**Hand-over after the visit: air shower room for a cleanroom entrance**

The customer packs sterile devices. Staff carry lint in on their coveralls, so they want a walk-through air shower between gowning room and cleanroom. We expect to sell 100 a year.

**Use**
- Crews of four go through together, up to 120 kg each, so allow 1200 N on one heel.
- Jets of at least 18 m/s until the filters are due; blowing time settable up to 60 s.
- First filters included, in the sizes the plant stocks: H14 to EN 1822, 610 x 610 x 70 mm, and G4, 595 x 295 x 22 mm.
- The two doors are never open together in normal running. A stop or a power cut must free both. Inside, a stop within 1 m along the tunnel.
- Doors open with 50 N at most, leave 550 mm clear, and stand 300 N at the handle, shut or fully open.
- Step at the entrance: 40 mm at most.

**Site**
- Floor strip 4000 x 1400 mm with the doors shut; free floor at both ends; a 700 mm aisle on the left going in. Ceiling at 2700 mm.
- Everything arrives by a goods lift, 1400 x 1000 mm and 2300 mm high. No single load over 350 kg.
- 380 V three-phase with neutral, 50 Hz, from above; 4 kW at most.
- 10 to 35 °C; walls wiped with 70% isopropanol.

**Cost:** 10,000 euros to make.

**Our means:** a clean-air equipment works with welding, machining, punching, folding, laser, spinning, tube and assembly shops. Suppliers cover castings, mouldings, extrusions, glass, coatings, filters, drives and electronics.

**Design reasoning**

**Four people, four sections**

The lift car is 1000 mm deep, so the tunnel must part. Three sections of 950 mm would fit the lift and give 2850 mm, but the fourth person would stand at a joint, without jets of his own. I take four sections of 850 mm, 3400 mm in all, with one person in each.

Across, 1240 mm divides into two cabinets of 220 and 800 between them. The panels leave 790 mm, and the nozzle spouts about 748 when tilted.

**Air: eight small loops**

One large fan on the roof would serve all the jets. They need about 3050 m³/h; at 10 m/s that takes a duct of 0.085 m², say 290 x 290 mm. It fits under the ceiling, but it must part and reseal at every joint, and it takes the space over the switchgear. I give each cabinet its own fan, filters and six nozzles instead. No duct crosses a joint.

Six 30 mm mouths at 25 m/s pass 6 x 0.000707 x 25 = 0.106 m³/s, or 382 m³/h. The jet alone needs 0.5 x 1.2 x 25² = 375 Pa. With the filters I estimate up to 665 Pa, and size the fan for 750 Pa. A 280 mm wheel at 2750 rpm has a tip speed of 40 m/s. Each motor is rated 400 W.

Air enters a low grille and prefilter, and rises behind the H14 filter. It passes through that into a clean plenum and out at 900, 1200 and 1500 mm above the ground. The fan lies upstream, so the filter catches what it sheds. Each nozzle is a hollow ball that swivels 30° each way in a sponge ring.

**Cabinets that are the frame**

A welded tube frame with cladding is the familiar layout. It adds a second structure to 800 cabinets a year, which works against the cost target. Folded 1.2 mm cabinets carry the roof boxes themselves. The sheet faces are stainless 304: paint would be cheaper, but a chip in it sheds and rusts under daily wiping.

At this volume press dies don't pay, so sheet pieces are laser cut or turret punched, then bent. Many threads are formed as collars in the sheet, where nobody can hold a nut. Each cabinet's shell is two halves, welded at the middle seam. A ribbed brace backs the skin of the pressure chamber; I estimate a bulge of 0.7 mm at 750 Pa.

**A floor 30 mm high**

The floor is a 3 mm plate on three cross channels. For a heel between supports, 0.75 x 1200 / 3² gives roughly 100 MPa. A 2 mm plate would reach 225 MPa, over 304's yield of about 205. The door frames have no sill, so 30 mm is the whole step.

**Filters that come out into the passage**

The filter sits on a folded seat with a 570 mm opening. Four studs and two clamp bars squeeze its 8 mm sponge gasket by 3 mm. The nozzle panel in front hangs on a hook while its screws are out, so one fitter can change a filter. The prefilter lifts out of a pocket behind the grille panel.

**Doors in a narrow front**

A sliding leaf 726 mm wide, moved clear of the doorway, would end more than 1000 mm from the centreline, and so would its track; the strip allows 700. Hinged leaves opening inward would sweep the first and last person's place. So both leaves swing outward, to 95°.

Each leaf is two folded skins on honeycomb, double glazed. A bought hydraulic closer shuts it: 18 N m at 0.67 m is 27 N at the pull, before friction.

A fail-safe 180 kg magnet locks it. A 300 N tug at the pull puts 300 x 670 / 615 = 327 N on the magnet, which holds about 1770 N. Pushed against its open stop with 300 N, the leaf turns with 201 N m. On a lever of 0.143 m that puts 1.4 kN in the closer arm, of which 800 N runs along the track into a buffer and its end block. The head stop is solid bar, because track and magnet screw into it.

**Stops that no software can override**

The four stop buttons are in series, and they alone feed both magnets and the fans' contactor. A stop or a power cut therefore frees both doors. Two buttons are on the posts outside; two are inside, 817 and 2517 mm from the entry face. Reed contacts and one light beam tell the controller which doors are shut and when someone passes. A two-digit timer sets 0 to 99 s.

Switchgear lies in the first roof box, beside the cabinet top where the supply comes in. The isolator is on the left wall, facing the aisle.

**Made, bought and joined**

Fan housings are laser-cut and rolled aluminium, welded; wheel shrouds, bells and nozzles are spun. H14 filter frames and closer tracks are sawn from extruded channel. Motors, closers, locks, hinges, glass, lamps, rubber and switchgear are bought.

1. Weld floors, cabinets, fan housings and door frames.
2. Bolt the cabinets to the floors and to each other, then fit the roof boxes.
3. Hang the bench-built fans on rubber mounts.
4. Set the door frames on shims; wire and earth.
5. Clamp in the filters and close the panels.
6. Hang the leaves, then fit closers, last lamp and lids.

For delivery the tunnel parts at its three joints: five M8 bolts and the cable plugs at each. On site it is levelled, anchored and sealed.

**Check against the brief**

- Crew of four, 1200 N on a heel: met; roughly 100 MPa, somewhat more in the wider end bays, against 205.
- Jets of 18 m/s until filter change: to be tested; 25 m/s calculated. Filters are due when jets fall to 18. The model lacks a gauge to show this; one must be added.
- Blowing time: to be tested with the software; two digits allow 0 to 99 s.
- Filter sizes: met, 610 x 610 x 70 and 595 x 295 x 22 mm.
- Interlock: to be tested. Stop and power cut free both doors: met by the wiring.
- Inside stop within 1 m: met, 883 mm at worst.
- Door force: to be tested. EN 1154 lets a size 3 closer take 47 N m to open, 70 N at the pull, so I must choose one that takes 33 at most.
- Clear way of 550 mm: met, about 637 beside the closer on the open leaf.
- 300 N at the handle: met on the locked door; to be tested at the open stop, once the closer's maker allows 1.4 kN on its arm.
- Step: met, 30 mm, as long as levelling shims add no more than 10.
- Floor strip: met, 3549 x 1270 mm over pulls and isolator knob. Height: met, 2139 mm over the lid handles.
- Goods lift: met, 925 x 1270 x 2139 mm at most.
- Section mass: to be weighed. The pieces add up to about 1030 kg, or 258 a section on average. The end sections are heavier, and travel without their leaves, about 42 kg each.
- Supply: three-phase with neutral, met. Power to be tested; the ratings add up to 8 x 400 + 4 x 21 W = 3.3 kW, before motor losses. With motors 75% efficient that is about 4.4 kW, over the limit, so the draw at the working point must be worked out first, or smaller motors chosen.
- Temperature and wiping: to be tested.
- 10,000 euros: not costed; parts and hours have to be priced before release.

Headroom is missed: the lock and its screws leave only 1837 mm in the doorways, and tall people must duck. A higher roof alone doesn't cure it. The first lid lies at 2107 mm, and may rise to 2200 before the switchgear loses its 500 mm under the site's ceiling. Those 93 mm would give 1930, still too low for a man of 1.92 m in shoes. So the lock must leave the doorway's head as well, and with it the closer's arm, which hangs at 1842 mm. Where they go has to be worked out, in sections that still fit the 2300 mm lift. The model that follows doesn't have this, and I won't release it for building until tall people can pass upright.

Weak spots, and what they need:
- One beam can't tell a second person leaving from one who slips in while the entry is still open. A second beam is needed, to show direction.
- One tripped fan breaker halts the whole tunnel until someone resets it. I have yet to ask the buyer whether that will do.
- After a halt the exit is locked, and people leave the cleanroom by pressing the stop on its post. The post should get a separate release button.
- The switchgear needs about 500 mm free above its lid, and the isolator 600 mm beside it.

design.py (build123d, millimetres) builds the pieces and their assembly, and ends with product, the parts list, where each made piece names the folder of its shop programs. Its other words: bodies: what moves as one, the first standing still; joins: how the copies of a body hold; joints: a tree, each at 0 in the pose drawn; stops: copies that meet at the end of a range; loops: pins that close a linkage; order: each copy with the way it comes from, and how far; show: about six seconds of the product at work; carries: the load of its use; yearly: how many are made in a year; spec: the ratings, loads, sizes and flows of such a product; drives: what moves each axis; tools: tool points with their payload; harnesses: wires and cables with their ends, holds and runs, cut to length. Part 1 of 5:

FILE: design.py
"""Stainless air shower tunnel: four modules that blow from both sides, between two interlocked doors."""
import math

from build123d import *


# ---------------------------------------------------------------- main sizes
WIDTH, HEIGHT = 1240, 2100
MODULES, MODULE = 4, 850
LENGTH = MODULES * MODULE
BASE, CEILING = 30, 1960
DEPTH = 220  # of a side cabinet
SPAN = WIDTH - 2 * DEPTH  # between the cabinets; the panels leave a passage of 790
SHEET, PLATE, HEAVY = 1.2, 2, 3
SHOW_R = 2.5  # inside radius of the long folds that show, which are air-bent on a wide die
CLEAR = {3: 3.4, 4: 4.5, 5: 5.5, 6: 6.6, 8: 9}  # ISO 273, medium
PITCH = {3: 0.5, 4: 0.7, 5: 0.8, 6: 1, 8: 1.25}
COLLAR = {SHEET: (4, 1.2), PLATE: (4, 1.6), HEAVY: (6, 2.4)}  # thread and height of each gauge's tapped collar; all match a nut but the thinnest, which holds only covers
MITRE_GAP = 0.4  # between the lips of a pan, and at its lapped corners
NEST = 0.5  # the gap beside a folded pan in the piece that takes it; it lies against one side, and the weld or the glue fills the rest
ROOT_GAP = 0.15  # at each edge of the inner wall and the filter seat
SQUEEZE, HEPA_SQUEEZE = 1.2, 3  # of the lamps' and the filters' foam; every foam gasket is drawn at its free thickness

# Floor
CHANNEL_W, CHANNEL_L, CHANNEL_PITCH, CHANNELS = 50, 1225, 210, 3
FLOOR_BOLTS = [(50, 0), (170, -250), (170, 250)]
ANCHOR_D, ANCHORS = 11, [(DEPTH / 2, s * CHANNEL_PITCH) for s in (-1, 1)]  # for M10 anchors

# Side cabinet: x outward from its inner face, y from its middle seam, z from the ground
CABINET_H = HEIGHT - BASE
MID_Z = BASE + CABINET_H / 2
SEAM, STILE, FLANGE = 11, 50, 15  # folds at the middle seam, on the inner face and round the decks
SEAM_SLOT = (SEAM + 1, 7)  # where a deck or the brace passes the seam
# That slot and the corner reliefs of the decks and the filter seat are welded shut, but drawn as cut
FAN_DECK_Z, UPPER_DECK_Z = 725, 1665  # floor and roof of the filter chambers
BRACE, BRACE_FLANGE = (300, 28, 840), 18  # behind the pressure chamber's skin: its ribs' pitch, height and length
JOINT_BOLTS = [(DEPTH / 2, s * 765) for s in (-1, 1)]  # x, and z from the middle; none pierces the filter chambers
BEAD = (1.2, 0.7)  # the joint sealant's width and depth, in radii of the folds that it lies between
BEAD_SUNK = 1  # under the skin
COVE, CAULK = 4.5, 5  # the sealant's leg along floor and ceiling, and its depth round the door frames
JAMB_BOLTS, JAMB_HOLE = (-750, 0, 750), 8  # z from the middle; the coarse holes let the frame be set plumb
CONDUIT_D, CONDUIT_L, CONDUIT_AT = 25, 990, (175, 380)
CONDUIT_Z = (FAN_DECK_Z + UPPER_DECK_Z) / 2
BUSH_L, BUSH_TIGHT, BUSH_WAY = 12, 0.4, 4  # of the rubber in each of its ends; two cables lie so far to either side
BEAM_D, BEAM_AT = 18, (398, 600)  # y, z of the M18 light barrier

# Panels on the inner wall; each opening from sill to head
OPENING_W = 630
RETURN_Z, NOZZLE_Z, SERVICE_Z = (75, 685), (760, 1640), (1715, 1920)
PANEL_LAP, SCREW_LAP, GASKET_LAP = 35, 15, (3, 23)  # beyond the opening's edge
HEM, PANEL_D, PANEL_FOAM = 10, 4 * SHEET, 5
GASKET_Z = (SHEET + PANEL_D - PANEL_FOAM) / 2
SCREW_ROWS = {RETURN_Z: 2, NOZZLE_Z: 3, SERVICE_Z: 2}
RIB, RIB_Y = (50, 25), (-420, 370)  # behind the nozzle panel, from that panel's middle
HOOK, HOOK_Y = (90, 22, 12), 410  # at the rib's head: width, reach and drop, and the height of its underside
HOOK_SLOT, HOOK_BAR, HOOK_PLAY = (93, 24), 20, 0.2  # in the inner wall, over the filter's opening
GRILLE_Z, SLOT, SLOT_PITCH, SLOTS = 245, (6, 60), (12, 67), (46, 4)

# Nozzle
NOZZLE_PITCH, NOZZLE_GRID = (250, 300), (2, 3)
NOZZLE_T, NOZZLE_FLANGE, NOZZLE_CUT, NOZZLE_PCD, NOZZLE_SCREWS = 1, 112, 84, 100, 2
BALL_D, BALL_DEEP, BALL_BACK, MOUTH, SPOUT, AIM = 64, 19, 50, 30, 38, 30  # BALL_BACK, AIM: degrees
DISH_DEEP, DISH_D, DISH_HOLE = 4.6, (66, 80), 57.2
CUP_D, CUP_DEEP, CUP_HOLE, SPUN_R = 68, 28.8, 61, 2
LINER, LINER_BACK = (60, 5), 8.7  # the sponge ring's bore and cord, and how far behind the ball's centre it lies

# Filters
HEPA, HEPA_D, HEPA_RIM, HEPA_WALL, HEPA_FOAM = 610, 70, 15, 1.5, 8  # EN 1822 panel 610 x 610 x 70
PLEATS, PLEAT_D, PLEAT_FOLD, POTTING = 38, 56, 8, 5
HEPA_INSIDE = HEPA - 2 * HEPA_WALL
MESH_T, MESH_STRAND, MESHES = 0.8, 2.5, (8, 14)
SEAT_OPENING, SEAT_LIP = 570, 30
FILTER_PLAY = 1.5  # of each filter in what locates it
SEAT_X, STUD_PITCH, STUD_L = 130, (HEPA - 20, HEPA + 6 + FILTER_PLAY), 90  # the filter sits between the upper and lower studs
STUD_HEAD, STUD_HOLE = (14, 2.5), 6.2  # the head is welded all round behind the seat, which seals the hole
CLAMP_BAR, CLAMP_HOLE = (26, 14, 650), 7  # coarse holes, so that each bar can be set against the filter
PREFILTER, PREFILTER_RIM, PREFILTER_T = (595, 295, 22), 18, 1  # G4 panel
PREFILTER_BAR, PREFILTER_FIELDS, FLEECE_T = 5, (4, 2), 22  # the fleece stands proud of its frame, and seals against the grille

# Fan: z toward the passage from the scroll's back, y up from the axis
FAN_X, FAN_Y, SCROLL_W, NECK = 196, 60, 68, 230  # the scroll hangs 9 clear of the middle seam
SCROLL_T = 4  # of its sides: the motor rocks on the back at over 80 Hz, and turns at 46
SCROLL = (215, 195, 175, 158)  # from the axis to the wrap: outlet side, bottom, far side, top
SCROLL_R = (200, 185, 163, 150)
TONGUE_FROM, TONGUE_L, TONGUE_SLOPE, TONGUE_R = 40, 63, 30, 4
TONGUE = (TONGUE_FROM + TONGUE_L * math.cos(math.radians(TONGUE_SLOPE)), SCROLL[3] - TONGUE_L * math.sin(math.radians(TONGUE_SLOPE)))
OUTLET = (95, SCROLL[0])
SCROLL_LAND, SCROLL_EYE = 8, 290
TIE_TAB, TIE_TAB_HEAD, TIE_EYE, TIE_EYES_X = (16, 10), (6, 16), 4, -100  # for the motor's lead
FAN_FLANGE, FAN_FLANGE_RIM, FAN_FLANGE_T = (-215, 255), 12, 5
FAN_BOLT_X, FAN_BOLT_PITCH, FAN_COLLAR, FAN_PAD = (-200, 240), 48, (6, 2), 9
FAN_BOLTS = [(x, (SCROLL_W + s * FAN_BOLT_PITCH) / 2) for x in FAN_BOLT_X for s in (-1, 1)]
MOUNT, MOUNT_NECK, MOUNT_UNDER = (20, 6), 13, 9  # a rubber mount: across and high over the flange, its neck, and its height under the flange
MOUNT_THROAT = 12  # of the slot that its neck is pushed through
FAN_Z = FAN_DECK_Z - PLATE - MOUNT[1] - FAN_FLANGE_T - NECK
BELL_D, BELL_PCD, BELL_SCREWS, BELL_THROAT, BELL_DEEP, BELL_R = 324, 306, 3, 166, 13, 8
BASKET_D, BASKET_WIRE, BASKET_PITCH, BASKET_RINGS, BASKET_LEG = 200, 2, 9, 4, 12  # the guard has as many rings in its wall as in its top
WHEEL_D, WHEEL_T, BLADES, BLADE_H = 280, 1.5, 6, 30
BLADE_ROOT, BLADE_LEG, BLADE_R, BLADE_IN, BLADE_TURN = 90, 48, 150, 25, 32  # backward curved; the last two in degrees
SHROUD_EYE, SHROUD_H, SHROUD_R = 172, 12.5, 5
MOTOR_D, MOTOR_L, STATOR_L, MOTOR_PCD, MOTOR_BOSS = 102, 100, 14, 58, (24, 13)
LEAD_NOTCH = (42, 10)  # reach from the axis, and width
HUB_D, HUB_Z, HUB_T, HUB_PCD, HUB_SCREWS, JOURNAL = 130, 21, 6, 116, 3, (80, 82)
FAN_RPM, FAN_WATTS = 2750, 400  # 380 m3/h at 750 Pa, for jets of 25 m/s from six nozzles

# Roof
TRAY_H, TRAY_LIPS = HEIGHT - CEILING, (25, 45)  # along its sides and its ends
TRAY_RELIEF = 50  # at each end of its sides' folds, so that the brake's punch passes between the ends' lips
HATCH = (SPAN - 2 * TRAY_LIPS[0], MODULE - 2 * TRAY_LIPS[1])
LID_LAP, LID_SCREW_LAP, LID_GASKET_LAP = 22, 10, (2, 17)  # beyond the hatch's edge
LID_D, LID_FOAM = 7, 8
HANDLE, HANDLE_FOOT, HANDLE_PITCH = (110, 20, 32), 22, 450  # span, width and height
ROOF_BOLT_Y, LIFTING_Y, ROOF_BOLT_Z, TRAY_BOLT_Z = (-300, 300), (-150, 150), 2030, 2055
GROMMET, SMALL_GROMMET, TRAY_WAYS = 40, 16, (-348, 348)
GROMMET_HEAD, GROMMET_WALL, GROMMET_BARB = (3, 3), 2.5, 0.8
STILE_GROMMET, STILE_WAY = 25, (398, 2060)  # y, z of the signal cables' own way between roof and cabinet
LAMP, LAMP_T, LAMP_CUT, LAMP_RIM = (600, 100), 14, (650, 116), (680, 150, 2)
LAMP_CLIP, LAMP_CLIP_X = (20, 2.5, 0.4), (-280, 0, 280)  # its six springs: width, reach over the sheet, thickness
LAMP_FRAME, LAMP_FRAME_LIP, LAMP_FRAME_GAP = (170, 18, 740), 10, 10  # width, height and length; its window stands so far back from the cut-out
LAMP_BOX, LAMP_SOCKET, LAMP_SOCKET_Y = (22, 90), (10, 10), 30  # its terminal box; width and depth of the two sockets in it, and their place
LAMP_SEAL = (8, 1.5, 4)  # the channel round the cut-out: lap, wall, and the cushion under the ceiling
GLAND_D, GLAND_H, GLAND_AT, GLAND_THREAD = 20, 26, (168, 290), 9
ISOLATOR_Y, ISOLATOR_Z = 150, 1740  # on the left wall, as low as the dry top compartment lets it stand
ISOLATOR, ISOLATOR_PLATE, ISOLATOR_KNOB, ISOLATOR_SHAFT = (60, 50, 60), (64, 6), (50, 6, 24), 8
ISOLATOR_FLANGE, ISOLATOR_SCREWS = 12, [(-24, -24), (24, 24)]
LOCK_COLLAR, SHACKLE_D, SHACKLE_Z = (3, 18), 7, 11  # wall and height of the rims of knob and plate, and the padlock's hole through both
ISOLATOR_WAYS, ISOLATOR_PITCH, ISOLATOR_ENTRY = 5, 11, 52  # four poles and the earth terminal, and how far they lie behind the skin

# Cable shelves and cables
SHELF, SHELF_Z, BEAM_SHELF_Z = (70, 18, 700), 2005, FAN_DECK_Z - FLANGE - 6  # width, foot, length; heights of the top face
UPSTAND, UPSTAND_GAP = 40, (3 * HEAVY, 60)  # of the head angle, and its gap for the grommet
POWER_LANE, SIGNAL_LANE, TIE_SLOT, TIE_PITCH, TIES = 40, 62, (12, 4), 100, 7  # the lanes from the wall
TIE_MOUNT, TIE_MOUNT_X, TIE_MOUNT_Z = (20, 4.5), -470, (1975, 1885)
CABLE_D = {"5x2.5": 10.6, "4x0.75": 6.4, "3x0.75": 5.7, "12x0.25 screened": 7.9, "10x0.25 screened": 7.3, "6x0.25 screened": 6.1, "3x0.25 screened": 4.8, "2x0.25 screened": 4.7, "2x0.25": 4.2}

# Doorway: y inward from the end face
FRAME, FRAME_D, TUBE_WALL, TUBE_R = 30, 70, 2, 3
SHIM, HEAD_GAP = (32, 1560, 2), 3  # the welded frame is packed to its opening, and sealed
FRAME_W, FRAME_H = SPAN - 2 * SHIM[2], CEILING - BASE - HEAD_GAP
DOOR_GAP, LEAF_T, SWING = 5, 40, 95
LEAF_W, LEAF_H = FRAME_W - 2 * FRAME - 2 * DOOR_GAP, FRAME_H - FRAME - 2 * DOOR_GAP
LEAF_Z = BASE + DOOR_GAP + LEAF_H / 2
JAMB_X, HEAD_Z = FRAME_W / 2 - FRAME, BASE + FRAME_H - FRAME  # the frame's inner faces
STOP, STOP_THREAD = (20, 25), 13
SEAL_W, SEAL_GAP, SEAL_FOOT, SEAL_LIP, SEAL_PRESS = 8, 2.8, 0.8, 0.6, 0.4  # a lip is drawn so far into what it presses on
STOP_Y, STOP_Z = LEAF_T + SEAL_GAP + STOP[1] / 2, HEAD_Z - STOP[0]
SKIN_FLANGE, GLUE_LINE = 36, 0.2
WINDOW, WINDOW_R, WINDOW_Z = (396, 1080), 45, 1184
BORDER, PANE_T, RUBBER_T = 18, 5, 3
SKIN_IN, PANE_IN, REVEAL_IN = 6, 10, 15  # the skin's edge, the pane's edge and the liner's face, from the border's outer edge
GLAZING_D, GLAZING_PRESS = PANE_T + RUBBER_T, 0.3  # how deep each rubber reaches into the leaf, and its squeeze on the liner
HINGE_Z, HINGE_L, KNUCKLE, HINGE_PIN, HINGE_T, HINGE_W = (195, 1400, 1742), 100, 14, 8, 2.4, 42
HINGE_X, HINGE_Y = JAMB_X - DOOR_GAP / 2, -KNUCKLE / 2
HINGE_SCREWS, BACKING, BACKING_L = (-36, 0, 36), (6, 25), 1800
JAMB_BACKING = (BACKING[0], 15)
HINGE_SCREW_Z = [z + step for z in HINGE_Z for step in HINGE_SCREWS]
PULL_X, PULL_Z, PULL_SPAN, PULL_OUT, PULL_D, PULL_WALL, PULL_R = -305, 865, 220, 65, 19, 3.5, 45  # the inner grip passes the door's stop with room for the fingers
PULL_FEET = (PULL_Z - PULL_SPAN / 2, PULL_Z + PULL_SPAN / 2)
PLUG_D, INSERT_L, SPIGOT_L, SPIGOT_GROOVE, SPACER = 11.7, 20, 16, (9, 5), (12, 8)
TOP_PLATE, TOP_PLATE_Z, CORE_EDGE = (680, 108, 5), HEAD_Z - 66, 10

# Closer, lock and door contact
PINION_X, CLOSER_Z, CLOSER, CLOSER_FOOT, CLOSER_SCREWS = HINGE_X - 180, STOP_Z - 68, (180, 38, 55), (220, 6), (200, 36)
ARM_L, ARM, ARM_Z, PINION_D, ROLLER, ROLLER_STUD = 300, (24, 8), STOP_Z - 35, 14, (16.5, 10), 12
TRACK, TRACK_WALL, TRACK_X, TRACK_SCREWS = (25, 20), 4, (-142, 222), (-122, 30)
END_BLOCK, END_BLOCK_SCREWS, BUFFER = (40, 16, 16), (-10, 10), (20, 14, 15)
PINION_OPEN = Vector(HINGE_X, HINGE_Y) + Vector(PINION_X - HINGE_X, STOP_Y - HINGE_Y).rotate(Axis.Z, SWING)
BUFFER_X = round(PINION_OPEN.X - math.sqrt(ARM_L**2 - (STOP_Y - PINION_OPEN.Y) ** 2) + ROLLER[0] / 2 + BUFFER[0] / 2, 1)
END_BLOCK_X = BUFFER_X + (BUFFER[0] + END_BLOCK[0]) / 2
TRACK_HOLES = [*TRACK_SCREWS, *(END_BLOCK_X + x for x in END_BLOCK_SCREWS)]
LOCK_X, MAGNET, MAGNET_SCREWS, ARMATURE, ARMATURE_Z = -250, (170, 21, 35), (-74, 74), (130, 11, 32), STOP_Z - 19
ARMATURE_PAD, ARMATURE_GAP, GUIDE_PIN, GUIDE_PINS = (24, 1.5), 1.3, (4, 10), (-45, 45)
MAGNET_Y = LEAF_T + ARMATURE_GAP + ARMATURE[1] + MAGNET[1] / 2
REED_X, REED, REED_RIM, LEAD_HOLE = -300, (10, 20), 16, 8.2
LEAD_BUSH, LEAD_BUSH_RIM = (8, 5, 20), (12, 1.5)
DOOR_LEADS = [(LOCK_X, STOP_Y), (REED_X, LEAF_T / 2)]

# Controls on the posts
POST_X, BUTTON_D, BUTTON_HOLE = (WIDTH - DEPTH) / 2, 22, 22.3  # IEC 60947-5-1
RED_Z, GREEN_Z, STOP_BUTTON_Z, STOP_TRAVEL = 1926, 1839, 1752, 4
BEZEL, LENS, BARREL_L = (29, 8), (25, 7), 45
BARREL_PITCH, BEAM_LENS, BEAM_TAIL = 9, 14, (8, 6)  # between a barrel's two terminals; the sensors' lens and cable outlet
GUARD_FOOT, GUARD, GUARD_BORE, GUARD_FLOOR = (60, 9), (55, 30), 42, 2
FINGER_CUT = (24, 16)  # width and depth, at the guard's top and bottom
MUSHROOM, FLUTES, FLUTE_D, STEM = (33, 14), 8, 3, (14, 16)
INSIDE_STOP, DECK_GROMMET, DECK_WAY_X = (392, BASE + 1200), 12, 90  # y, z on a stile; its lead goes up through the upper deck
LABEL_T, TAG, TAG_DROP = 0.5, (40, 14), 24
RATING_PLATE, RATING_PLATE_Z, NOTICE, NOTICE_Z = (116, 76), 1468, (140, 80), 1490
PANE_LABEL, PANE_LABEL_X, PANE_LABEL_Z = (28, 50), (-154, -120), 964

# Timer in the first left service panel, from that panel's middle
STANDOFF, TIMER_STANDOFF, BOARD_T, BOARD_R = (4.2, 10), (8, 8), 1.6, 2
TIMER_BOARD_Z = SHEET + TIMER_STANDOFF[1] + BOARD_T  # its keys, 9.5 high, end 0.1 under the film
TIMER_BOARD, TIMER_SCREWS = (130, 80), [(x, y) for x in (-60, 60) for y in (-35, 35)]
DIGITS, DIGITS_AT, KEYS, KEY_HOLE = (28, 22), (-20, 12), [(x, -20) for x in (-40, -20, 0)], 14
OVERLAY, OVERLAY_AT, SOUNDER_AT = (74, 74), (-20, 0), (38, 5)
OVERLAY_T, OVERLAY_SPACER_T, KEY_FREE = 0.2, 0.4, 17
TIMER_PLUG, TIMER_NETS = (-48, 22), ["+5V", "GND", "CLK", "DIO", "VOICE", "BUSY"]

# Switchgear in the first roof box, from that box's middle
BEARER, GEAR_PLATE, GEAR_SCREWS = (40, 20, 600), (600, 640), (570, 480)
GEAR_Z = CEILING + SHEET + BEARER[1] + PLATE
RAIL_Y, RAIL_L, RAIL_SCREW_X, RAIL = (-200, 10), 540, 260, (35, 27, 7.5, 1)  # EN 60715 TH35-7.5
DUCT_Y, DUCT, DUCT_WALL, DUCT_BEAD = (-300, -90, 110), (540, 40, 60), 1.5, (0.6, 2)
DUCT_SLOT, DUCT_PITCH, DUCT_SLOTS = (8, 50), 15, 34
CONTROLLER, CONTROLLER_AT, CONTROLLER_SCREWS = (160, 100), (112.5, 215), [(x, y) for x in (-75, 0, 75) for y in (-35, 35)]
EARTH_AT, RING_LUG_T, EARTH_WASHER, EARTH_WASHER_TEETH = (-314, 200), 0.8, (11, 6.4, 0.7), 12
EARTH_STUD_L, EARTH_STUD_FOOT = 12, (13, 2)
STARTER_W, ENTRY_Z, COIL_Z, POCKET, BUSBAR = 45, 20, 40, 6, (14, 28)  # wires enter a device at these heights over the rail
SWITCHGEAR = {  # rail, x of each copy, (width, length, height over the rail), ways a side, their pitch
    "Motor breaker": (0, [side * (k + 0.5) * STARTER_W for k in range(MODULES) for side in (1, -1)], (STARTER_W, 90, 76), 3, 14),
    "Earth terminals": (0, [202.5, -202.5], (23, 50, 42), MODULES, 5.2),
    "Lamp terminals": (0, [232.5], (18, 50, 42), 3, 5.2),
    "Supply terminals": (1, [-202.5], (46, 50, 42), 7, 6.2),
    "Control breaker": (1, [-142.5], (18, 82, 68), 1, 18),
    "Fan breaker": (1, [-82.5], (54, 82, 68), 3, 18),
    "Contactor": (1, [-22.5], (45, 78, 86), 3, 12),
    "Lamp relay": (1, [82.5], (16, 78, 62), 2, 7),
    "Power supply": (1, [157.5], (53, 90, 55), 2, 7.5),
}
AUXILIARY, AUXILIARY_PITCH = {"Fan breaker": 36, "Motor breaker": 42, "Contactor": 50}, 5  # height of each one's signal contact, which is shut while it is on
HEADER_DEEP = 8  # from a header's mouth to its pins
HEADERS = {  # of the controller board: middle of the mouth, the way it faces in degrees, nets from pin 1; a field cable's screen goes to the last pin
    "J1": ((45, -CONTROLLER[1] / 2), -90, ["+24V_IN", "GND"]),
    "J2": ((-30, -CONTROLLER[1] / 2), -90, ["SAFE", "FANS", None, "+24V", "LIGHT"]),
    "J3": ((-50, CONTROLLER[1] / 2), 90, ["+24V", "ENTRY_RED", "ENTRY_GREEN", "+24V", "STOP_1", "SAFE", "ENTRY_LOCK", "ENTRY_REED", "GND", "GND"]),
    "J4": ((0, CONTROLLER[1] / 2), 90, ["+24V", "EXIT_RED", "EXIT_GREEN", "STOP_1", "STOP_2", "SAFE", "EXIT_LOCK", "EXIT_REED", "GND", "STOP_2", "STOP_3", "GND"]),
    "J5": ((50, CONTROLLER[1] / 2), 90, [*TIMER_NETS, "STOP_3", "SAFE", "GND"]),
    "J6": ((CONTROLLER[0] / 2, 18), 0, ["+24V", "GND", "BEAM", "GND"]),
    "J7": ((CONTROLLER[0] / 2, -18), 0, ["+24V", "GND", "GND"]),
    "J9": ((-57, -CONTROLLER[1] / 2), -90, ["RUNNING", "GND"]),
}

X, Y, Z = Vector(1, 0, 0), Vector(0, 1, 0), Vector(0, 0, 1)
STANDING = (Align.CENTER, Align.CENTER, Align.MIN)
HANGING = (Align.CENTER, Align.CENTER, Align.MAX)


# ---------------------------------------------------------------- features that many pieces share
def facing(point, way=Z, across=None):
    """A place at point, with its z along way and its x along across."""
    return Plane(Vector(point), x_dir=across or (Y if abs(way.X) > 0.5 else X), z_dir=way).location


def grid(pitch, count=(2, 2), at=(0, 0)):
    return [(at[0] + (i - (count[0] - 1) / 2) * pitch[0], at[1] + (j - (count[1] - 1) / 2) * pitch[1]) for i in range(count[0]) for j in range(count[1])]


def polar(radius, angle):
    return radius * math.cos(math.radians(angle)), radius * math.sin(math.radians(angle))


def circle_of(pcd, count, start):
    return [polar(pcd / 2, start + 360 * k / count) for k in range(count)]


def holes(spots, d, depth, way=Z):
    with Locations(*[facing(spot, way) for spot in spots]):
        Cylinder(d / 2, depth, align=STANDING, mode=Mode.SUBTRACT)


def bosses(spots, d, length, way=Z):
    with Locations(*[facing(spot, way) for spot in spots]):
        Cylinder(d / 2, length, align=STANDING)


def collars(spots, t, way=Z, size=None):
    """Tapped collars, drawn through the sheet from the face on which the spots lie."""
    thread, height = size or COLLAR[t]
    bosses(spots, thread + t, t + height, way)
    holes(spots, thread, t + height, way)


def disc(d, z0, z1, mode=Mode.ADD):
    with Locations((0, 0, z0)):
        Cylinder(d / 2, z1 - z0, align=STANDING, mode=mode)


def block(xs, ys, zs, mode=Mode.ADD):
    """A box from three ranges; a single number is a width about the middle."""
    ranges = [sorted(r) if isinstance(r, tuple) else (-r / 2, r / 2) for r in (xs, ys, zs)]
    with Locations(tuple(low for low, high in ranges)):
        Box(*(high - low for low, high in ranges), align=Align.MIN, mode=mode)


def strip(points, t=SHEET):
    """The section of formed sheet. One face runs through the points, with the metal on its left; a corner (u, v) has an inside radius of t, and (u, v, r) of r."""
    spots = [Vector(p[:2]) for p in points]
    ways = [(b - a).normalized() for a, b in zip(spots, spots[1:])]
    with BuildSketch() as section:
        with BuildLine():
            for side in (0, t):
                at = spots[0] + Z.cross(ways[0]) * side
                for point, spot, before, after in zip(points[1:], spots[1:], ways, ways[1:]):
                    turn = math.atan2(before.cross(after).Z, before.dot(after))
                    inside = point[2] if len(point) > 2 else t
                    radius = inside + t if turn > 0 else -inside
                    centre = spot - before * (radius * math.tan(turn / 2)) + Z.cross(before) * radius
                    arc = [centre - Z.cross(way.normalized()) * (radius - side) for way in (before, before + after, after)]
                    if (arc[0] - at).length > 1e-6:
                        Line(at, arc[0])
                    ThreePointArc(*arc)
                    at = arc[2]
                Line(at, spots[-1] + Z.cross(ways[-1]) * side)
            for end in (0, -1):
                Line(spots[end], spots[end] + Z.cross(ways[end]) * t)
        make_face()
    return section.sketch


def channel(width, depth, length, t=SHEET, lip=0, radius=None):
    """A folded channel along y: its web lies on z = 0 and its legs point up."""
    edge = [(width / 2, 0), (width / 2, depth)] + ([(width / 2 - lip, depth)] if lip else [])
    path = [(side * u, v, radius or t) for side in (-1, 1) for u, v in edge[::side]]
    with BuildPart() as part:
        extrude(Plane.XZ * strip(path, t), length / 2, both=True)
    return part.part


def pan(width, length, depth, t=SHEET, lips=(0, 0), radius=None, laps=(0, 0)):
    """A sheet on z = 0, folded up on all four sides. Lips turn inward from its sides and its ends, and are mitred where they meet.

    laps: how far its sides and its ends run on past their folds, above a relief, to shut the corners.
    """
    corner = t + (radius or t)
    with BuildPart() as part:
        add(channel(width, depth, length - 2 * corner, t, lips[0], radius))
        add(channel(length, depth, width - 2 * corner, t, lips[1], radius), rotation=(0, 0, 90))
        for side in (-1, 1):
            xs, ys = ((side * (size / 2 - t), side * size / 2) for size in (width, length))
            if laps[0]:
                block(xs, length - 2 * (corner - laps[0]), (corner + t, depth))
            if laps[1]:
                block(width - 2 * (corner - laps[1]), ys, (corner + t, depth))
        if all(lips):
            with BuildSketch(Plane.XY.offset(depth - t)):
                for x, y in grid((width, length)):
                    with Locations((x, y)):
                        Rectangle(4 * max(lips), MITRE_GAP, rotation=math.copysign(45, x * y))
                Rectangle(width - 2 * corner, length - 2 * corner, mode=Mode.INTERSECT)
            extrude(amount=t, mode=Mode.SUBTRACT)
    return part.part


def plate(size, t, radius=2):
    with BuildPart() as part:
        with BuildSketch():
            RectangleRounded(*size, radius)
        extrude(amount=t)
    return part.part


def box_tube(width, depth, length):
    with BuildPart() as part:
        with BuildSketch():
            RectangleRounded(width, depth, TUBE_R)
            RectangleRounded(width - 2 * TUBE_WALL, depth - 2 * TUBE_WALL, TUBE_R - TUBE_WALL, mode=Mode.SUBTRACT)
        extrude(amount=length)
    return part.part


def other_hand(piece):
    with BuildPart() as part:
        add(piece)
        mirror(about=Plane.XZ, mode=Mode.REPLACE)
    return part.part


def opened(spun, bore):
    """A neck that was spun shut over a round nose, cut open to its bore."""
    with BuildPart() as part:
        add(spun)
        Hole(bore / 2)
    return part.part


def wire_entries(ways, pitch, length, z, sides=(-1, 1)):
    """A row of terminal pockets in the two ends of a device."""
    for side in sides:
        holes([(*spot, z) for spot in grid((pitch, 0), (ways, 1), (0, side * length / 2))], min(6, pitch - 1.2), POCKET, Y * -side)


def top_edges(part):
    return part.edges().group_by(Axis.Z)[-1]


# ---------------------------------------------------------------- floor
def both_sides(spots):
    """Spots of a cabinet's plan, under the left and the right cabinet of a module."""
    return [(s * (SPAN / 2 + x), y) for s in (-1, 1) for x, y in spots]


def make_floor_plate():
    """A heel with 1200 N between two channels stresses it to 110 MPa. It is slung by the anchors' holes."""
    with BuildPart() as part:
        add(pan(WIDTH, MODULE, BASE, HEAVY, laps=(2 * HEAVY, HEAVY - MITRE_GAP)))
        collars(both_sides(FLOOR_BOLTS), HEAVY)
        holes(both_sides(ANCHORS), ANCHOR_D, HEAVY)
    return part.part


def make_floor_channel():
    """Its holes pass the anchors, and the collars of the cabinets' inner bolts."""
    with BuildPart() as part:
        add(channel(CHANNEL_W, BASE - HEAVY, CHANNEL_L, PLATE))
        holes([(0, x) for x, _ in both_sides([ANCHORS[0], FLOOR_BOLTS[0]])], ANCHOR_D, PLATE)
    return part.part


# ---------------------------------------------------------------- side cabinet
def shell():
    """Half a cabinet: seam flange, one strip of the skin, end wall and stile. z = 0 is half its height, so that it can be turned over."""
    path = [(DEPTH - SEAM, 0), (DEPTH, 0, SHOW_R), (DEPTH, MODULE / 2, SHOW_R), (0, MODULE / 2, SHOW_R), (0, MODULE / 2 - STILE)]
    with BuildPart() as part:
        extrude(strip(path), CABINET_H / 2, both=True)
    return part.part


def make_joint_shell():
    with BuildPart() as part:
        add(shell())
        holes([(x, MODULE / 2, z) for x, z in JOINT_BOLTS], CLEAR[8], SHEET, -Y)
    return part.part


def make_right_beam_shell():
    with BuildPart() as part:
        add(make_joint_shell())
        holes([(0, BEAM_AT[0], BEAM_AT[1] - MID_Z)], BEAM_D + 0.5, SHEET, X)
        holes([(0, STILE_WAY[0], STILE_WAY[1] - MID_Z)], STILE_GROMMET, SHEET, X)
    return part.part


def stop_hole():
    holes([(0, -INSIDE_STOP[0], INSIDE_STOP[1] - MID_Z)], BUTTON_HOLE, SHEET, X)


def make_left_beam_shell():
    """It also carries an inside stop, and the isolator."""
    with BuildPart() as part:
        add(other_hand(make_right_beam_shell()))
        stop_hole()
        for spots, d in (([(0, 0)], BUTTON_HOLE), (ISOLATOR_SCREWS, CLEAR[4])):
            holes([(DEPTH, y - ISOLATOR_Y, ISOLATOR_Z - MID_Z - x) for x, y in spots], d, SHEET, -X)
    return part.part


def make_stop_shell():
    with BuildPart() as part:
        add(other_hand(make_joint_shell()))
        stop_hole()
    return part.part


def make_end_shell():
    with BuildPart() as part:
        add(shell())
        holes([(0, (MODULE - FRAME_D) / 2, z) for z in JAMB_BOLTS], JAMB_HOLE, SHEET, X)
    return part.part


def make_entry_control_shell():
    with BuildPart() as part:
        add(make_end_shell())
        holes([(DEPTH / 2, MODULE / 2, z - MID_Z) for z in (RED_Z, GREEN_Z, STOP_BUTTON_Z)], BUTTON_HOLE, SHEET, -Y)
        holes([(0, STILE_WAY[0], STILE_WAY[1] - MID_Z)], STILE_GROMMET, SHEET, X)
    return part.part


def make_exit_control_shell():
    return other_hand(make_entry_control_shell())


def opening(zs, lap=0):
    """Width and height of an opening in the inner wall, with a lap all round."""
    return OPENING_W + 2 * lap, zs[1] - zs[0] + 2 * lap


def panel_screws(zs):
    """Down both edges; the nozzle panel, which the air pushes off, has one more at head and sill."""
    width, height = opening(zs, SCREW_LAP)
    rows = SCREW_ROWS[zs]
    return grid((width, height / rows), (2, rows)) + (grid((0, height), (1, 2)) if zs == NOZZLE_Z else [])


def make_inner_wall():
    """x along the passage, y up from half its height, z into the cabinet. The nozzle panel hangs on the bar over the filter's opening."""
    bar = sum(NOZZLE_Z) / 2 + HOOK_Y - HOOK_PLAY
    with BuildPart() as part:
        with BuildSketch():
            Rectangle(MODULE - 2 * (STILE + ROOT_GAP), CABINET_H)
            for zs in (RETURN_Z, (NOZZLE_Z[0], bar - HOOK_BAR), SERVICE_Z):
                with Locations((0, sum(zs) / 2 - MID_Z)):
                    Rectangle(*opening(zs), mode=Mode.SUBTRACT)
            with Locations((0, bar + HOOK_SLOT[1] / 2 - MID_Z)):
                Rectangle(*HOOK_SLOT, mode=Mode.SUBTRACT)
        extrude(amount=SHEET)
        collars([(x, y + sum(zs) / 2 - MID_Z) for zs in SCREW_ROWS for x, y in panel_screws(zs)], SHEET)
        holes([(x, ROOF_BOLT_Z - MID_Z) for x in ROOF_BOLT_Y + LIFTING_Y], CLEAR[6], SHEET)
        holes([(0, ROOF_BOLT_Z - MID_Z)], GROMMET, SHEET)
    return part.part


def deck(t):
    """The pan that closes a cabinet's section; x = 0 is the cabinet's inner face, and it lies against the stiles."""
    with BuildPart() as part:
        with Locations(((DEPTH - NEST) / 2, 0)):
            add(pan(DEPTH - 2 * SHEET - NEST, MODULE - 2 * (SHEET + NEST), FLANGE, t))
        block((DEPTH - SEAM_SLOT[0], DEPTH), SEAM_SLOT[1], (0, FLANGE), Mode.SUBTRACT)
    return part.part


def make_cabinet_cap():
    return deck(SHEET)


def make_supply_cap():
    with BuildPart() as part:
        add(make_cabinet_cap())
        holes([GLAND_AT], GLAND_D + 0.5, SHEET)
    return part.part


def make_bottom_pan():
    with BuildPart() as part:
        add(make_cabinet_cap())
        holes(FLOOR_BOLTS, CLEAR[6], SHEET)
        holes(ANCHORS, ANCHOR_D, SHEET)
    return part.part


def make_upper_deck():
    with BuildPart() as part:
        add(make_cabinet_cap())
        holes([CONDUIT_AT], CONDUIT_D + 0.2, SHEET)
    return part.part


def make_stop_deck():
    """The upper deck of a cabinet that has a stop button."""
    with BuildPart() as part:
        add(make_upper_deck())
        holes([(DECK_WAY_X, -INSIDE_STOP[0])], DECK_GROMMET, SHEET)
    return part.part


def make_fan_deck():
    """Its flanges hang down from z = 0. The fan blows through it behind the filter seat."""
    with BuildPart() as part:
        add(deck(PLATE), rotation=(180, 0, 0))
        holes([CONDUIT_AT], CONDUIT_D + 0.2, PLATE, -Z)
        block((SEAT_X + PLATE, FAN_X), (FAN_Y - OUTLET[1], FAN_Y - OUTLET[0]), (-PLATE, 0), Mode.SUBTRACT)
        collars([(FAN_X - z, FAN_Y - x, -PLATE) for x, z in FAN_BOLTS], PLATE, size=FAN_COLLAR)
    return part.part


def make_filter_seat():
    """About the filter's middle. Takes an EN 1822 panel filter of 610 x 610; the lips folded back from the opening keep it flat under the gasket."""
    edge, fold = SEAT_OPENING / 2, SEAT_OPENING / 2 + 2 * PLATE
    lip_end = edge - SEAT_LIP
    with BuildPart() as part:
        with Locations((0, (FAN_DECK_Z + UPPER_DECK_Z - sum(NOZZLE_Z)) / 2)):
            add(pan(MODULE - 2 * (SHEET + ROOT_GAP), UPPER_DECK_Z - FAN_DECK_Z, FLANGE, PLATE))
        block(2 * fold, 2 * fold, (0, PLATE), Mode.SUBTRACT)
        holes(grid(STUD_PITCH), STUD_HOLE, PLATE)
        for turn in range(0, 360, 90):
            extrude(Plane.XZ.rotated((0, 0, turn)) * strip([(fold, PLATE), (edge, PLATE), (edge, PLATE - SEAT_LIP)], PLATE), lip_end, both=True)
    return part.part


def make_skin_brace():
    """Two channel ribs, tied at their ends, whose lips lie on the pressure chamber's skin.

    At 750 Pa the skin bulges 0.7, and the seam's edge bears 18 MPa, under the fatigue limit of its welds.
    """
    pitch, height, length = BRACE
    with BuildPart() as part:
        add(channel(*BRACE, lip=BRACE_FLANGE))
        block(pitch - 2 * BRACE_FLANGE, length - 2 * BRACE_FLANGE, (0, SHEET), Mode.SUBTRACT)
        block(pitch, SEAM_SLOT[1], (height + SHEET - SEAM_SLOT[0], height), Mode.SUBTRACT)
    return part.part


def bead(start, end, radius, outward, sunk=0):
    """Sealant in the groove between two folds of this outside radius, which meet in y = 0."""
    start, end = Vector(start), Vector(end)
    with BuildSketch(Plane(start, x_dir=Y, z_dir=Y.cross(outward))) as groove:
        with Locations((0, -sunk)):
            Rectangle(BEAD[0] * radius, BEAD[1] * radius - sunk, align=(Align.CENTER, Align.MAX))
        with Locations((-radius, -radius), (radius, -radius)):
            Circle(radius, mode=Mode.SUBTRACT)
    extrude(groove.sketch, (end - start).length, dir=(end - start).normalized())


def make_joint_bead():
    """Between two modules: all round the passage, and down both sides of the skin."""
    with BuildPart() as part:
        bead((-WIDTH / 2, 0, BASE), (WIDTH / 2, 0, BASE), 2 * HEAVY, Z)
        for side in (-1, 1):
            inner, outer = side * SPAN / 2, side * WIDTH / 2
            bead((inner, 0, BASE), (inner, 0, CEILING + 2 * SHEET), SHOW_R + SHEET, X * -side)
            bead((outer, 0, BASE), (outer, 0, HEIGHT), SHOW_R + SHEET, X * side, BEAD_SUNK)
            block((outer - side * HEAVY, outer), 4 * HEAVY, (BASE - 3 * HEAVY, BASE - HEAVY))
        bead((-SPAN / 2, 0, CEILING), (SPAN / 2, 0, CEILING), 2 * SHEET, -Z)
    return part.part


def make_passage_bead():
    """A cove along the cabinets' feet and heads, which runs on round both faces of each door frame. y = 0 is the tunnel's middle."""
    half, head = LENGTH / 2, BASE + FRAME_H
    with BuildPart() as part:
        with BuildSketch(Plane.XZ):
            for z, rise in ((BASE, COVE), (CEILING, -COVE)):
                Polygon(*[(SPAN / 2, z), (SPAN / 2, z + rise), (SPAN / 2 - COVE, z)][::1 if rise > 0 else -1], align=None)
        extrude(amount=half - FRAME_D, dir=Y)
        for zs in ((BASE, BASE + CAULK), (CEILING - CAULK, CEILING)):
            block((FRAME_W / 2, SPAN / 2), (half - FRAME_D, half - TUBE_R), zs)
        for y in (half - FRAME_D, half - TUBE_R - CAULK):
            block((FRAME_W / 2, SPAN / 2), (y, y + CAULK), (BASE, CEILING))
            block((0, SPAN / 2), (y, y + CAULK), (head, CEILING))
        mirror(about=Plane.YZ)
        mirror(about=Plane.XZ)
    return part.part


def make_conduit():
    """Takes the motor's and the light barrier's cables through the pressure chamber."""
    with BuildPart() as part:
        Cylinder(CONDUIT_D / 2, CONDUIT_L)
        Hole(CONDUIT_D / 2 - SHEET)
    return part.part


def conduit_bush(*ways):
    """Its head lies on the conduit's end (z = 0). It is slit to take the cables, and grips and seals them once it is pressed in."""
    rim, height = GROMMET_HEAD
    with BuildPart() as part:
        disc(CONDUIT_D - 2 * SHEET + BUSH_TIGHT, -BUSH_L, 0)
        chamfer(part.edges().group_by(Axis.Z)[0], 1.5)
        disc(CONDUIT_D + rim, 0, height)
        for x, kind in ways:
            holes([(x, 0, -BUSH_L)], CABLE_D[kind], BUSH_L + height)
    return part.part


def make_conduit_bush():
    return conduit_bush((0, "4x0.75"))


def make_twin_bush():
    return conduit_bush((BUSH_WAY, "4x0.75"), (-BUSH_WAY, "3x0.25 screened"))


# ---------------------------------------------------------------- panels: x across, y up, z into the cabinet from the passage face
def panel(zs):
    """The hems land on the inner wall, and so set the gasket's squeeze."""
    with BuildPart() as part:
        add(pan(*opening(zs, PANEL_LAP), PANEL_D, lips=(HEM, HEM)))
        holes(panel_screws(zs), CLEAR[4], SHEET)
    return part.part


NOZZLE_SPOTS = grid(NOZZLE_PITCH, NOZZLE_GRID)
NOZZLE_SCREW_SPOTS = circle_of(NOZZLE_PCD, NOZZLE_SCREWS, 90)
GRILLE_Y = GRILLE_Z - sum(RETURN_Z) / 2


def make_nozzle_panel():
    with BuildPart() as part:
        add(panel(NOZZLE_Z))
        holes(NOZZLE_SPOTS, NOZZLE_CUT, SHEET)
        holes([(x + u, y + v) for x, y in NOZZLE_SPOTS for u, v in NOZZLE_SCREW_SPOTS], CLEAR[4], SHEET)
    return part.part


def make_panel_rib():
    """Its web runs on into a hook, which carries the panel while the screws are out. The panel is drawn forward, and then lifted off."""
    (width, reach, drop), top = HOOK, HOOK_Y + SHEET
    with BuildPart() as part:
        with Locations((0, sum(RIB_Y) / 2)):
            add(channel(*RIB, RIB_Y[1] - RIB_Y[0]))
        block(RIB[0] - 4 * SHEET, (RIB_Y[1], top - reach), (0, SHEET))
        extrude(Plane.YZ * strip([(top - reach, 0), (top, 0), (top, reach), (top - drop, reach)]), width / 2, both=True)
    return part.part


def make_return_panel():
    with BuildPart() as part:
        add(panel(RETURN_Z))
        with BuildSketch():
            with Locations(*grid(SLOT_PITCH, SLOTS, (0, GRILLE_Y))):
                SlotOverall(SLOT[1], SLOT[0], rotation=90)
        extrude(amount=SHEET, mode=Mode.SUBTRACT)
    return part.part


def make_service_panel():
    return panel(SERVICE_Z)


def make_timer_panel():
    with BuildPart() as part:
        add(panel(SERVICE_Z))
        with Locations(DIGITS_AT):
            add(plate(DIGITS, SHEET), mode=Mode.SUBTRACT)
        holes(KEYS, KEY_HOLE, SHEET)
        holes(TIMER_SCREWS, STANDOFF[0], SHEET)
        holes(grid((6, 6), (3, 3), SOUNDER_AT), 3, SHEET)
    return part.part


def make_timer_standoff():
    """Its spigot stands in the panel's hole, where it is fused from the front and dressed flush."""
    d, length = TIMER_STANDOFF
    with BuildPart() as part:
        disc(d, 0, length)
        disc(STANDOFF[0] - 0.2, -SHEET, 0)
        disc(3, length / 4, length, Mode.SUBTRACT)
    return part.part


def make_timer_overlay():
    """Tinted film over the digits and keys; it adds under 1.5 N to a key's own 1.6."""
    return plate(OVERLAY, OVERLAY_T)


def make_overlay_spacer():
    """Adhesive on both sides; it leaves the film free round each key."""
    with BuildPart() as part:
        with Locations(OVERLAY_AT):
            add(plate(OVERLAY, OVERLAY_SPACER_T))
        with Locations(DIGITS_AT):
            add(plate(DIGITS, OVERLAY_SPACER_T), mode=Mode.SUBTRACT)
        holes(KEYS, KEY_FREE, OVERLAY_SPACER_T)
    return part.part


def panel_gasket(zs):
    with BuildPart() as part:
        with BuildSketch():
            Rectangle(*opening(zs, GASKET_LAP[1]))
            Rectangle(*opening(zs, GASKET_LAP[0]), mode=Mode.SUBTRACT)
        extrude(amount=PANEL_FOAM)
        holes(panel_screws(zs), CLEAR[4], PANEL_FOAM)
    return part.part


# ---------------------------------------------------------------- nozzle: z toward the passage
def make_nozzle_socket():
    """A flanged dish. Its rim keeps the ball in, and stops the spout."""
    path = [(DISH_HOLE / 2, -DISH_DEEP), (DISH_D[0] / 2, -DISH_DEEP, SPUN_R), (DISH_D[1] / 2, 0, SPUN_R), (NOZZLE_FLANGE / 2, 0)]
    with BuildPart() as part:
        revolve(Plane.XZ * strip(path, NOZZLE_T))
        holes(NOZZLE_SCREW_SPOTS, CLEAR[4], NOZZLE_T)
    return part.part


def ball_outline(inset):
    with BuildSketch() as outline:
        Circle(BALL_D / 2 - inset)
        Rectangle(MOUTH + 2 * (NOZZLE_T - inset), SPOUT - inset, align=(Align.CENTER, Align.MIN))
        fillet(outline.vertices().group_by(Axis.Y)[-2], SPUN_R + inset)
        fillet(outline.vertices().group_by(Axis.Y)[-1], SPUN_R + NOZZLE_T - inset)
    return outline.sketch


def spun_ball():
    """Hollow, about its centre: open at the back, and narrowing to the spout, which is still shut."""
    with BuildPart() as part:
        with BuildSketch(Plane.XZ):
            add(ball_outline(0))
            add(ball_outline(NOZZLE_T), mode=Mode.SUBTRACT)
            Polygon((0, 0), polar(BALL_D, -BALL_BACK), (BALL_D, BALL_D), (0, BALL_D), align=None, mode=Mode.INTERSECT)
        revolve()
    return part.part


def make_nozzle_ball():
    return opened(spun_ball(), MOUTH)


def make_nozzle_cup():
    """Spot welded behind the panel, and tapped for the socket's screws. It presses the liner onto the ball, and its rim takes a knock on the spout."""
    path = [(NOZZLE_FLANGE / 2, 0), (NOZZLE_CUT / 2, 0, SPUN_R), (CUP_D / 2, -CUP_DEEP, SPUN_R), (CUP_HOLE / 2, -CUP_DEEP)]
    with BuildPart() as part:
        revolve(Plane.XZ * strip(path, PLATE))
        holes(NOZZLE_SCREW_SPOTS, 4, PLATE, -Z)
    return part.part


# ---------------------------------------------------------------- filters
HEPA_SECTION = [(0, 0), (HEPA_RIM, 0), (HEPA_RIM, HEPA_WALL), (HEPA_WALL, HEPA_WALL), (HEPA_WALL, HEPA_D - HEPA_WALL), (HEPA_RIM, HEPA_D - HEPA_WALL), (HEPA_RIM, HEPA_D), (0, HEPA_D)]


def make_hepa_side():
    """A mitred channel along x, open toward +y."""
    with BuildPart() as part:
        with BuildSketch(Plane.YZ):
            Polygon(*HEPA_SECTION, align=None)
        extrude(amount=HEPA / 2, both=True)
        with BuildSketch():
            Polygon((-HEPA / 2, 0), (HEPA / 2, 0), (0, HEPA / 2), align=None)
        extrude(amount=HEPA_D, mode=Mode.INTERSECT)
    return part.part


def make_hepa_pack():
    size = HEPA_INSIDE - 2 * POTTING
    folds = [(size * (k / (2 * PLEATS) - 0.5), (HEPA_D - PLEAT_D) / 2 + (PLEAT_D - PLEAT_FOLD) * (k % 2)) for k in range(2 * PLEATS + 1)]
    with BuildPart() as part:
        with BuildSketch(Plane.XZ):
            Polygon(*folds, *[(x, z + PLEAT_FOLD) for x, z in reversed(folds)], align=None)
        extrude(amount=size / 2, both=True)
    return part.part


def make_hepa_potting():
    """Poured into each side in turn, as it lies lowest; it seals the pack and holds the guard."""
    zs = (HEPA_WALL, HEPA_D - HEPA_WALL - MESH_T)
    with BuildPart() as part:
        block(HEPA_INSIDE, HEPA_INSIDE, zs)
        block(HEPA_INSIDE - 2 * POTTING, HEPA_INSIDE - 2 * POTTING, zs, Mode.SUBTRACT)
    return part.part


def make_hepa_guard():
    """Expanded metal on the face that the fitter meets."""
    pitch = [HEPA_INSIDE / count for count in MESHES]
    x, y = (side / 2 * (1 - MESH_STRAND * math.hypot(*pitch) / math.prod(pitch)) for side in pitch)
    meshes = [Wire.make_polygon([(u + x, v), (u, v - y), (u - x, v), (u, v + y)]) for u, v in grid(pitch, MESHES) + grid(pitch, [count - 1 for count in MESHES])]
    with BuildPart() as part:
        extrude(Face(Wire.make_rect(HEPA_INSIDE, HEPA_INSIDE), meshes), MESH_T, dir=Z)
    return part.part


def make_hepa_gasket():
    """Thick and soft, so that it stays squeezed where seat and frame bow apart between the studs."""
    with BuildPart() as part:
        block(HEPA, HEPA, (0, HEPA_FOAM))
        block(HEPA - 2 * HEPA_RIM, HEPA - 2 * HEPA_RIM, (0, HEPA_FOAM), Mode.SUBTRACT)
    return part.part


def make_clamp_bar():
    """A Z: its outer leg reaches down beside the filter and centres it."""
    width, leg, length = CLAMP_BAR
    outer = (HEPA - STUD_PITCH[0]) / 2 + PLATE
    with BuildPart() as part:
        extrude(Plane.XZ * strip([(outer - width, leg), (outer - width, 0), (outer, 0), (outer, PLATE - leg)], PLATE), length / 2, both=True)
        holes(grid(STUD_PITCH, (1, 2)), CLAMP_HOLE, PLATE)
    return part.part


def make_prefilter_frame():
    """Its bars back the fleece against the fan's suction."""
    pitch = [(side - 2 * PREFILTER_RIM + PREFILTER_BAR) / count for side, count in zip(PREFILTER, PREFILTER_FIELDS)]
    with BuildPart() as part:
        add(pan(*PREFILTER, PREFILTER_T))
        with BuildSketch():
            with GridLocations(*pitch, *PREFILTER_FIELDS):
                Rectangle(pitch[0] - PREFILTER_BAR, pitch[1] - PREFILTER_BAR)
        extrude(amount=PREFILTER_T, mode=Mode.SUBTRACT)
    return part.part


def make_prefilter_fleece():
    with BuildPart() as part:
        block(PREFILTER[0] - 2 * PREFILTER_T, PREFILTER[1] - 2 * PREFILTER_T, (PREFILTER_T, PREFILTER_T + FLEECE_T))
        chamfer(part.edges().group_by(Axis.Z)[0], PREFILTER_T)
    return part.part


HOLDER_D = SHEET + PREFILTER_T + FLEECE_T

def make_prefilter_holder():
    """A pocket behind the grille, open at the top, for a G4 panel of 595 x 295 x 22."""
    width, top, sill = PREFILTER[0] + 2 * SHEET + FILTER_PLAY, PREFILTER[1] / 2, -PREFILTER[1] / 2 - SHEET
    with BuildPart() as part:
        with Locations((0, (top + sill) / 2 + SHEET)):
            add(channel(width, HOLDER_D, top - sill - 2 * SHEET))
        extrude(Plane.YZ * strip([(sill, HOLDER_D), (sill, 0), (top, 0)]), width / 2 - 2 * SHEET, both=True)
        block(PREFILTER[0] - 2 * PREFILTER_RIM, PREFILTER[1] - 2 * PREFILTER_RIM, (0, SHEET), Mode.SUBTRACT)
    return part.part


# ---------------------------------------------------------------- fan
MOTOR_SPOTS, HUB_SPOTS, BELL_SPOTS = circle_of(MOTOR_PCD, 4, 45), circle_of(HUB_PCD, HUB_SCREWS, 30), circle_of(BELL_PCD, BELL_SCREWS, 30)
TIE_TAB_X = -SCROLL[2] - SCROLL_LAND - TIE_TAB[0] / 2


def scroll_side():
    near, bottom, far = (size + SCROLL_LAND for size in SCROLL[:3])
    with BuildPart() as part:
        with BuildSketch() as outline:
            Polygon((near, NECK), (-far, NECK), (-far, -bottom), (near, -bottom), align=None)
            for x, radius in ((near, SCROLL_R[0]), (-far, SCROLL_R[1])):
                fillet(outline.vertices().sort_by_distance((x, -bottom))[0], radius + SCROLL_LAND)
        extrude(amount=SCROLL_T)
    return part.part


def make_scroll_back():
    """The motor's lead is threaded first, and its root passes through the notch with the boss. The stator covers the notch."""
    with BuildPart() as part:
        add(scroll_side())
        block((TIE_TAB_X - TIE_TAB[0] / 2, 0), TIE_TAB[1], (0, SCROLL_T))
        with Locations((TIE_TAB_X - (TIE_TAB[0] + TIE_TAB_HEAD[0]) / 2, 0)):
            add(plate(TIE_TAB_HEAD, SCROLL_T))
        holes(grid((0, TIE_TAB[1]), (1, 2), (TIE_EYES_X, 0)), TIE_EYE, SCROLL_T)
        holes([(0, 0)], MOTOR_BOSS[0] + 0.5, SCROLL_T)
        with BuildSketch():
            SlotOverall(*LEAD_NOTCH, align=(Align.MAX, Align.CENTER))
        extrude(amount=SCROLL_T, mode=Mode.SUBTRACT)
        holes(MOTOR_SPOTS, CLEAR[5], SCROLL_T)
    return part.part


def make_scroll_front():
    """The impeller goes in through its eye."""
    with BuildPart() as part:
        add(scroll_side())
        holes([(0, 0)], SCROLL_EYE, SCROLL_T)
        holes(BELL_SPOTS, 4, SCROLL_T)
    return part.part


def make_scroll_wrap():
    near, bottom, far, top = SCROLL
    corners = [(near, -bottom), (-far, -bottom), (-far, top), (TONGUE_FROM, top)]
    path = [(near, NECK), *[(*corner, radius) for corner, radius in zip(corners, SCROLL_R)], (*TONGUE, TONGUE_R), (TONGUE[0], NECK)]
    with BuildPart() as part:
        extrude(strip(path, PLATE), SCROLL_W, dir=Z)
    return part.part


def make_fan_flange():
    """x as on the scroll, y away from the passage, z up. The mounts' slots open to opposite ends, so the fan can't leave them once they are bolted."""
    zs = (0, FAN_FLANGE_T)
    with BuildPart() as part:
        block(FAN_FLANGE, (-SCROLL_W - FAN_FLANGE_RIM, FAN_FLANGE_RIM), zs)
        fillet(part.edges().filter_by(Axis.Z), 5)
        block(OUTLET, (-SCROLL_W, 0), zs, Mode.SUBTRACT)
        block((FAN_Y - SEAM_SLOT[1], FAN_Y + SEAM_SLOT[1]), (SCROLL_T, FAN_FLANGE_RIM), zs, Mode.SUBTRACT)
        for x, z in FAN_BOLTS:
            mouth = FAN_FLANGE[x > 0]
            block((x, mouth), (-z - MOUNT_THROAT / 2, -z + MOUNT_THROAT / 2), zs, Mode.SUBTRACT)
            fillet(part.edges().filter_by(Axis.Z).sort_by_distance((mouth, -z))[:2], 3)
        holes([(x, -z) for x, z in FAN_BOLTS], MOUNT_NECK, FAN_FLANGE_T)
    return part.part


def make_fan_mount():
    """Pushed sideways into its slot in the fan's flange, whose underside is z = 0. The bolt clamps only its steel sleeve and washer, on which the rubber carries the fan.

    Four of 25 N/mm under 7 kg bounce at about 20 Hz, and pass on a quarter of the shaking at 46 Hz.
    """
    with BuildPart() as part:
        disc(MOUNT[0], FAN_FLANGE_T, FAN_FLANGE_T + MOUNT[1])
        chamfer(top_edges(part), (MOUNT[0] - MOUNT_NECK) / 2)
        disc(MOUNT_NECK, 0, FAN_FLANGE_T)
        disc(MOUNT[0], -MOUNT_UNDER, 0)
        Hole(CLEAR[6] / 2)
    return part.part


def make_fan_pad():
    """Very soft, half-closed-cell EPDM sponge, which seals the outlet to the deck and leaves the fan free on its mounts."""
    rim = FAN_FLANGE_RIM - PLATE
    with BuildPart() as part:
        block((OUTLET[0] - rim, OUTLET[1] + rim), (-SCROLL_W - rim, rim), (0, FAN_PAD))
        fillet(part.edges().filter_by(Axis.Z), 5)
        block(OUTLET, (-SCROLL_W, 0), (0, FAN_PAD), Mode.SUBTRACT)
    return part.part


def spun_bell():
    with BuildPart() as part:
        revolve(Plane.XZ * strip([(0, -BELL_DEEP), (BELL_THROAT / 2, -BELL_DEEP, 2 * WHEEL_T), (BELL_THROAT / 2, 0, BELL_R), (BELL_D / 2, 0)], WHEEL_T))
    return part.part


def make_inlet_bell():
    with BuildPart() as part:
        add(opened(spun_bell(), BELL_THROAT - 2 * WHEEL_T))
        holes(BELL_SPOTS, CLEAR[4], WHEEL_T)
    return part.part
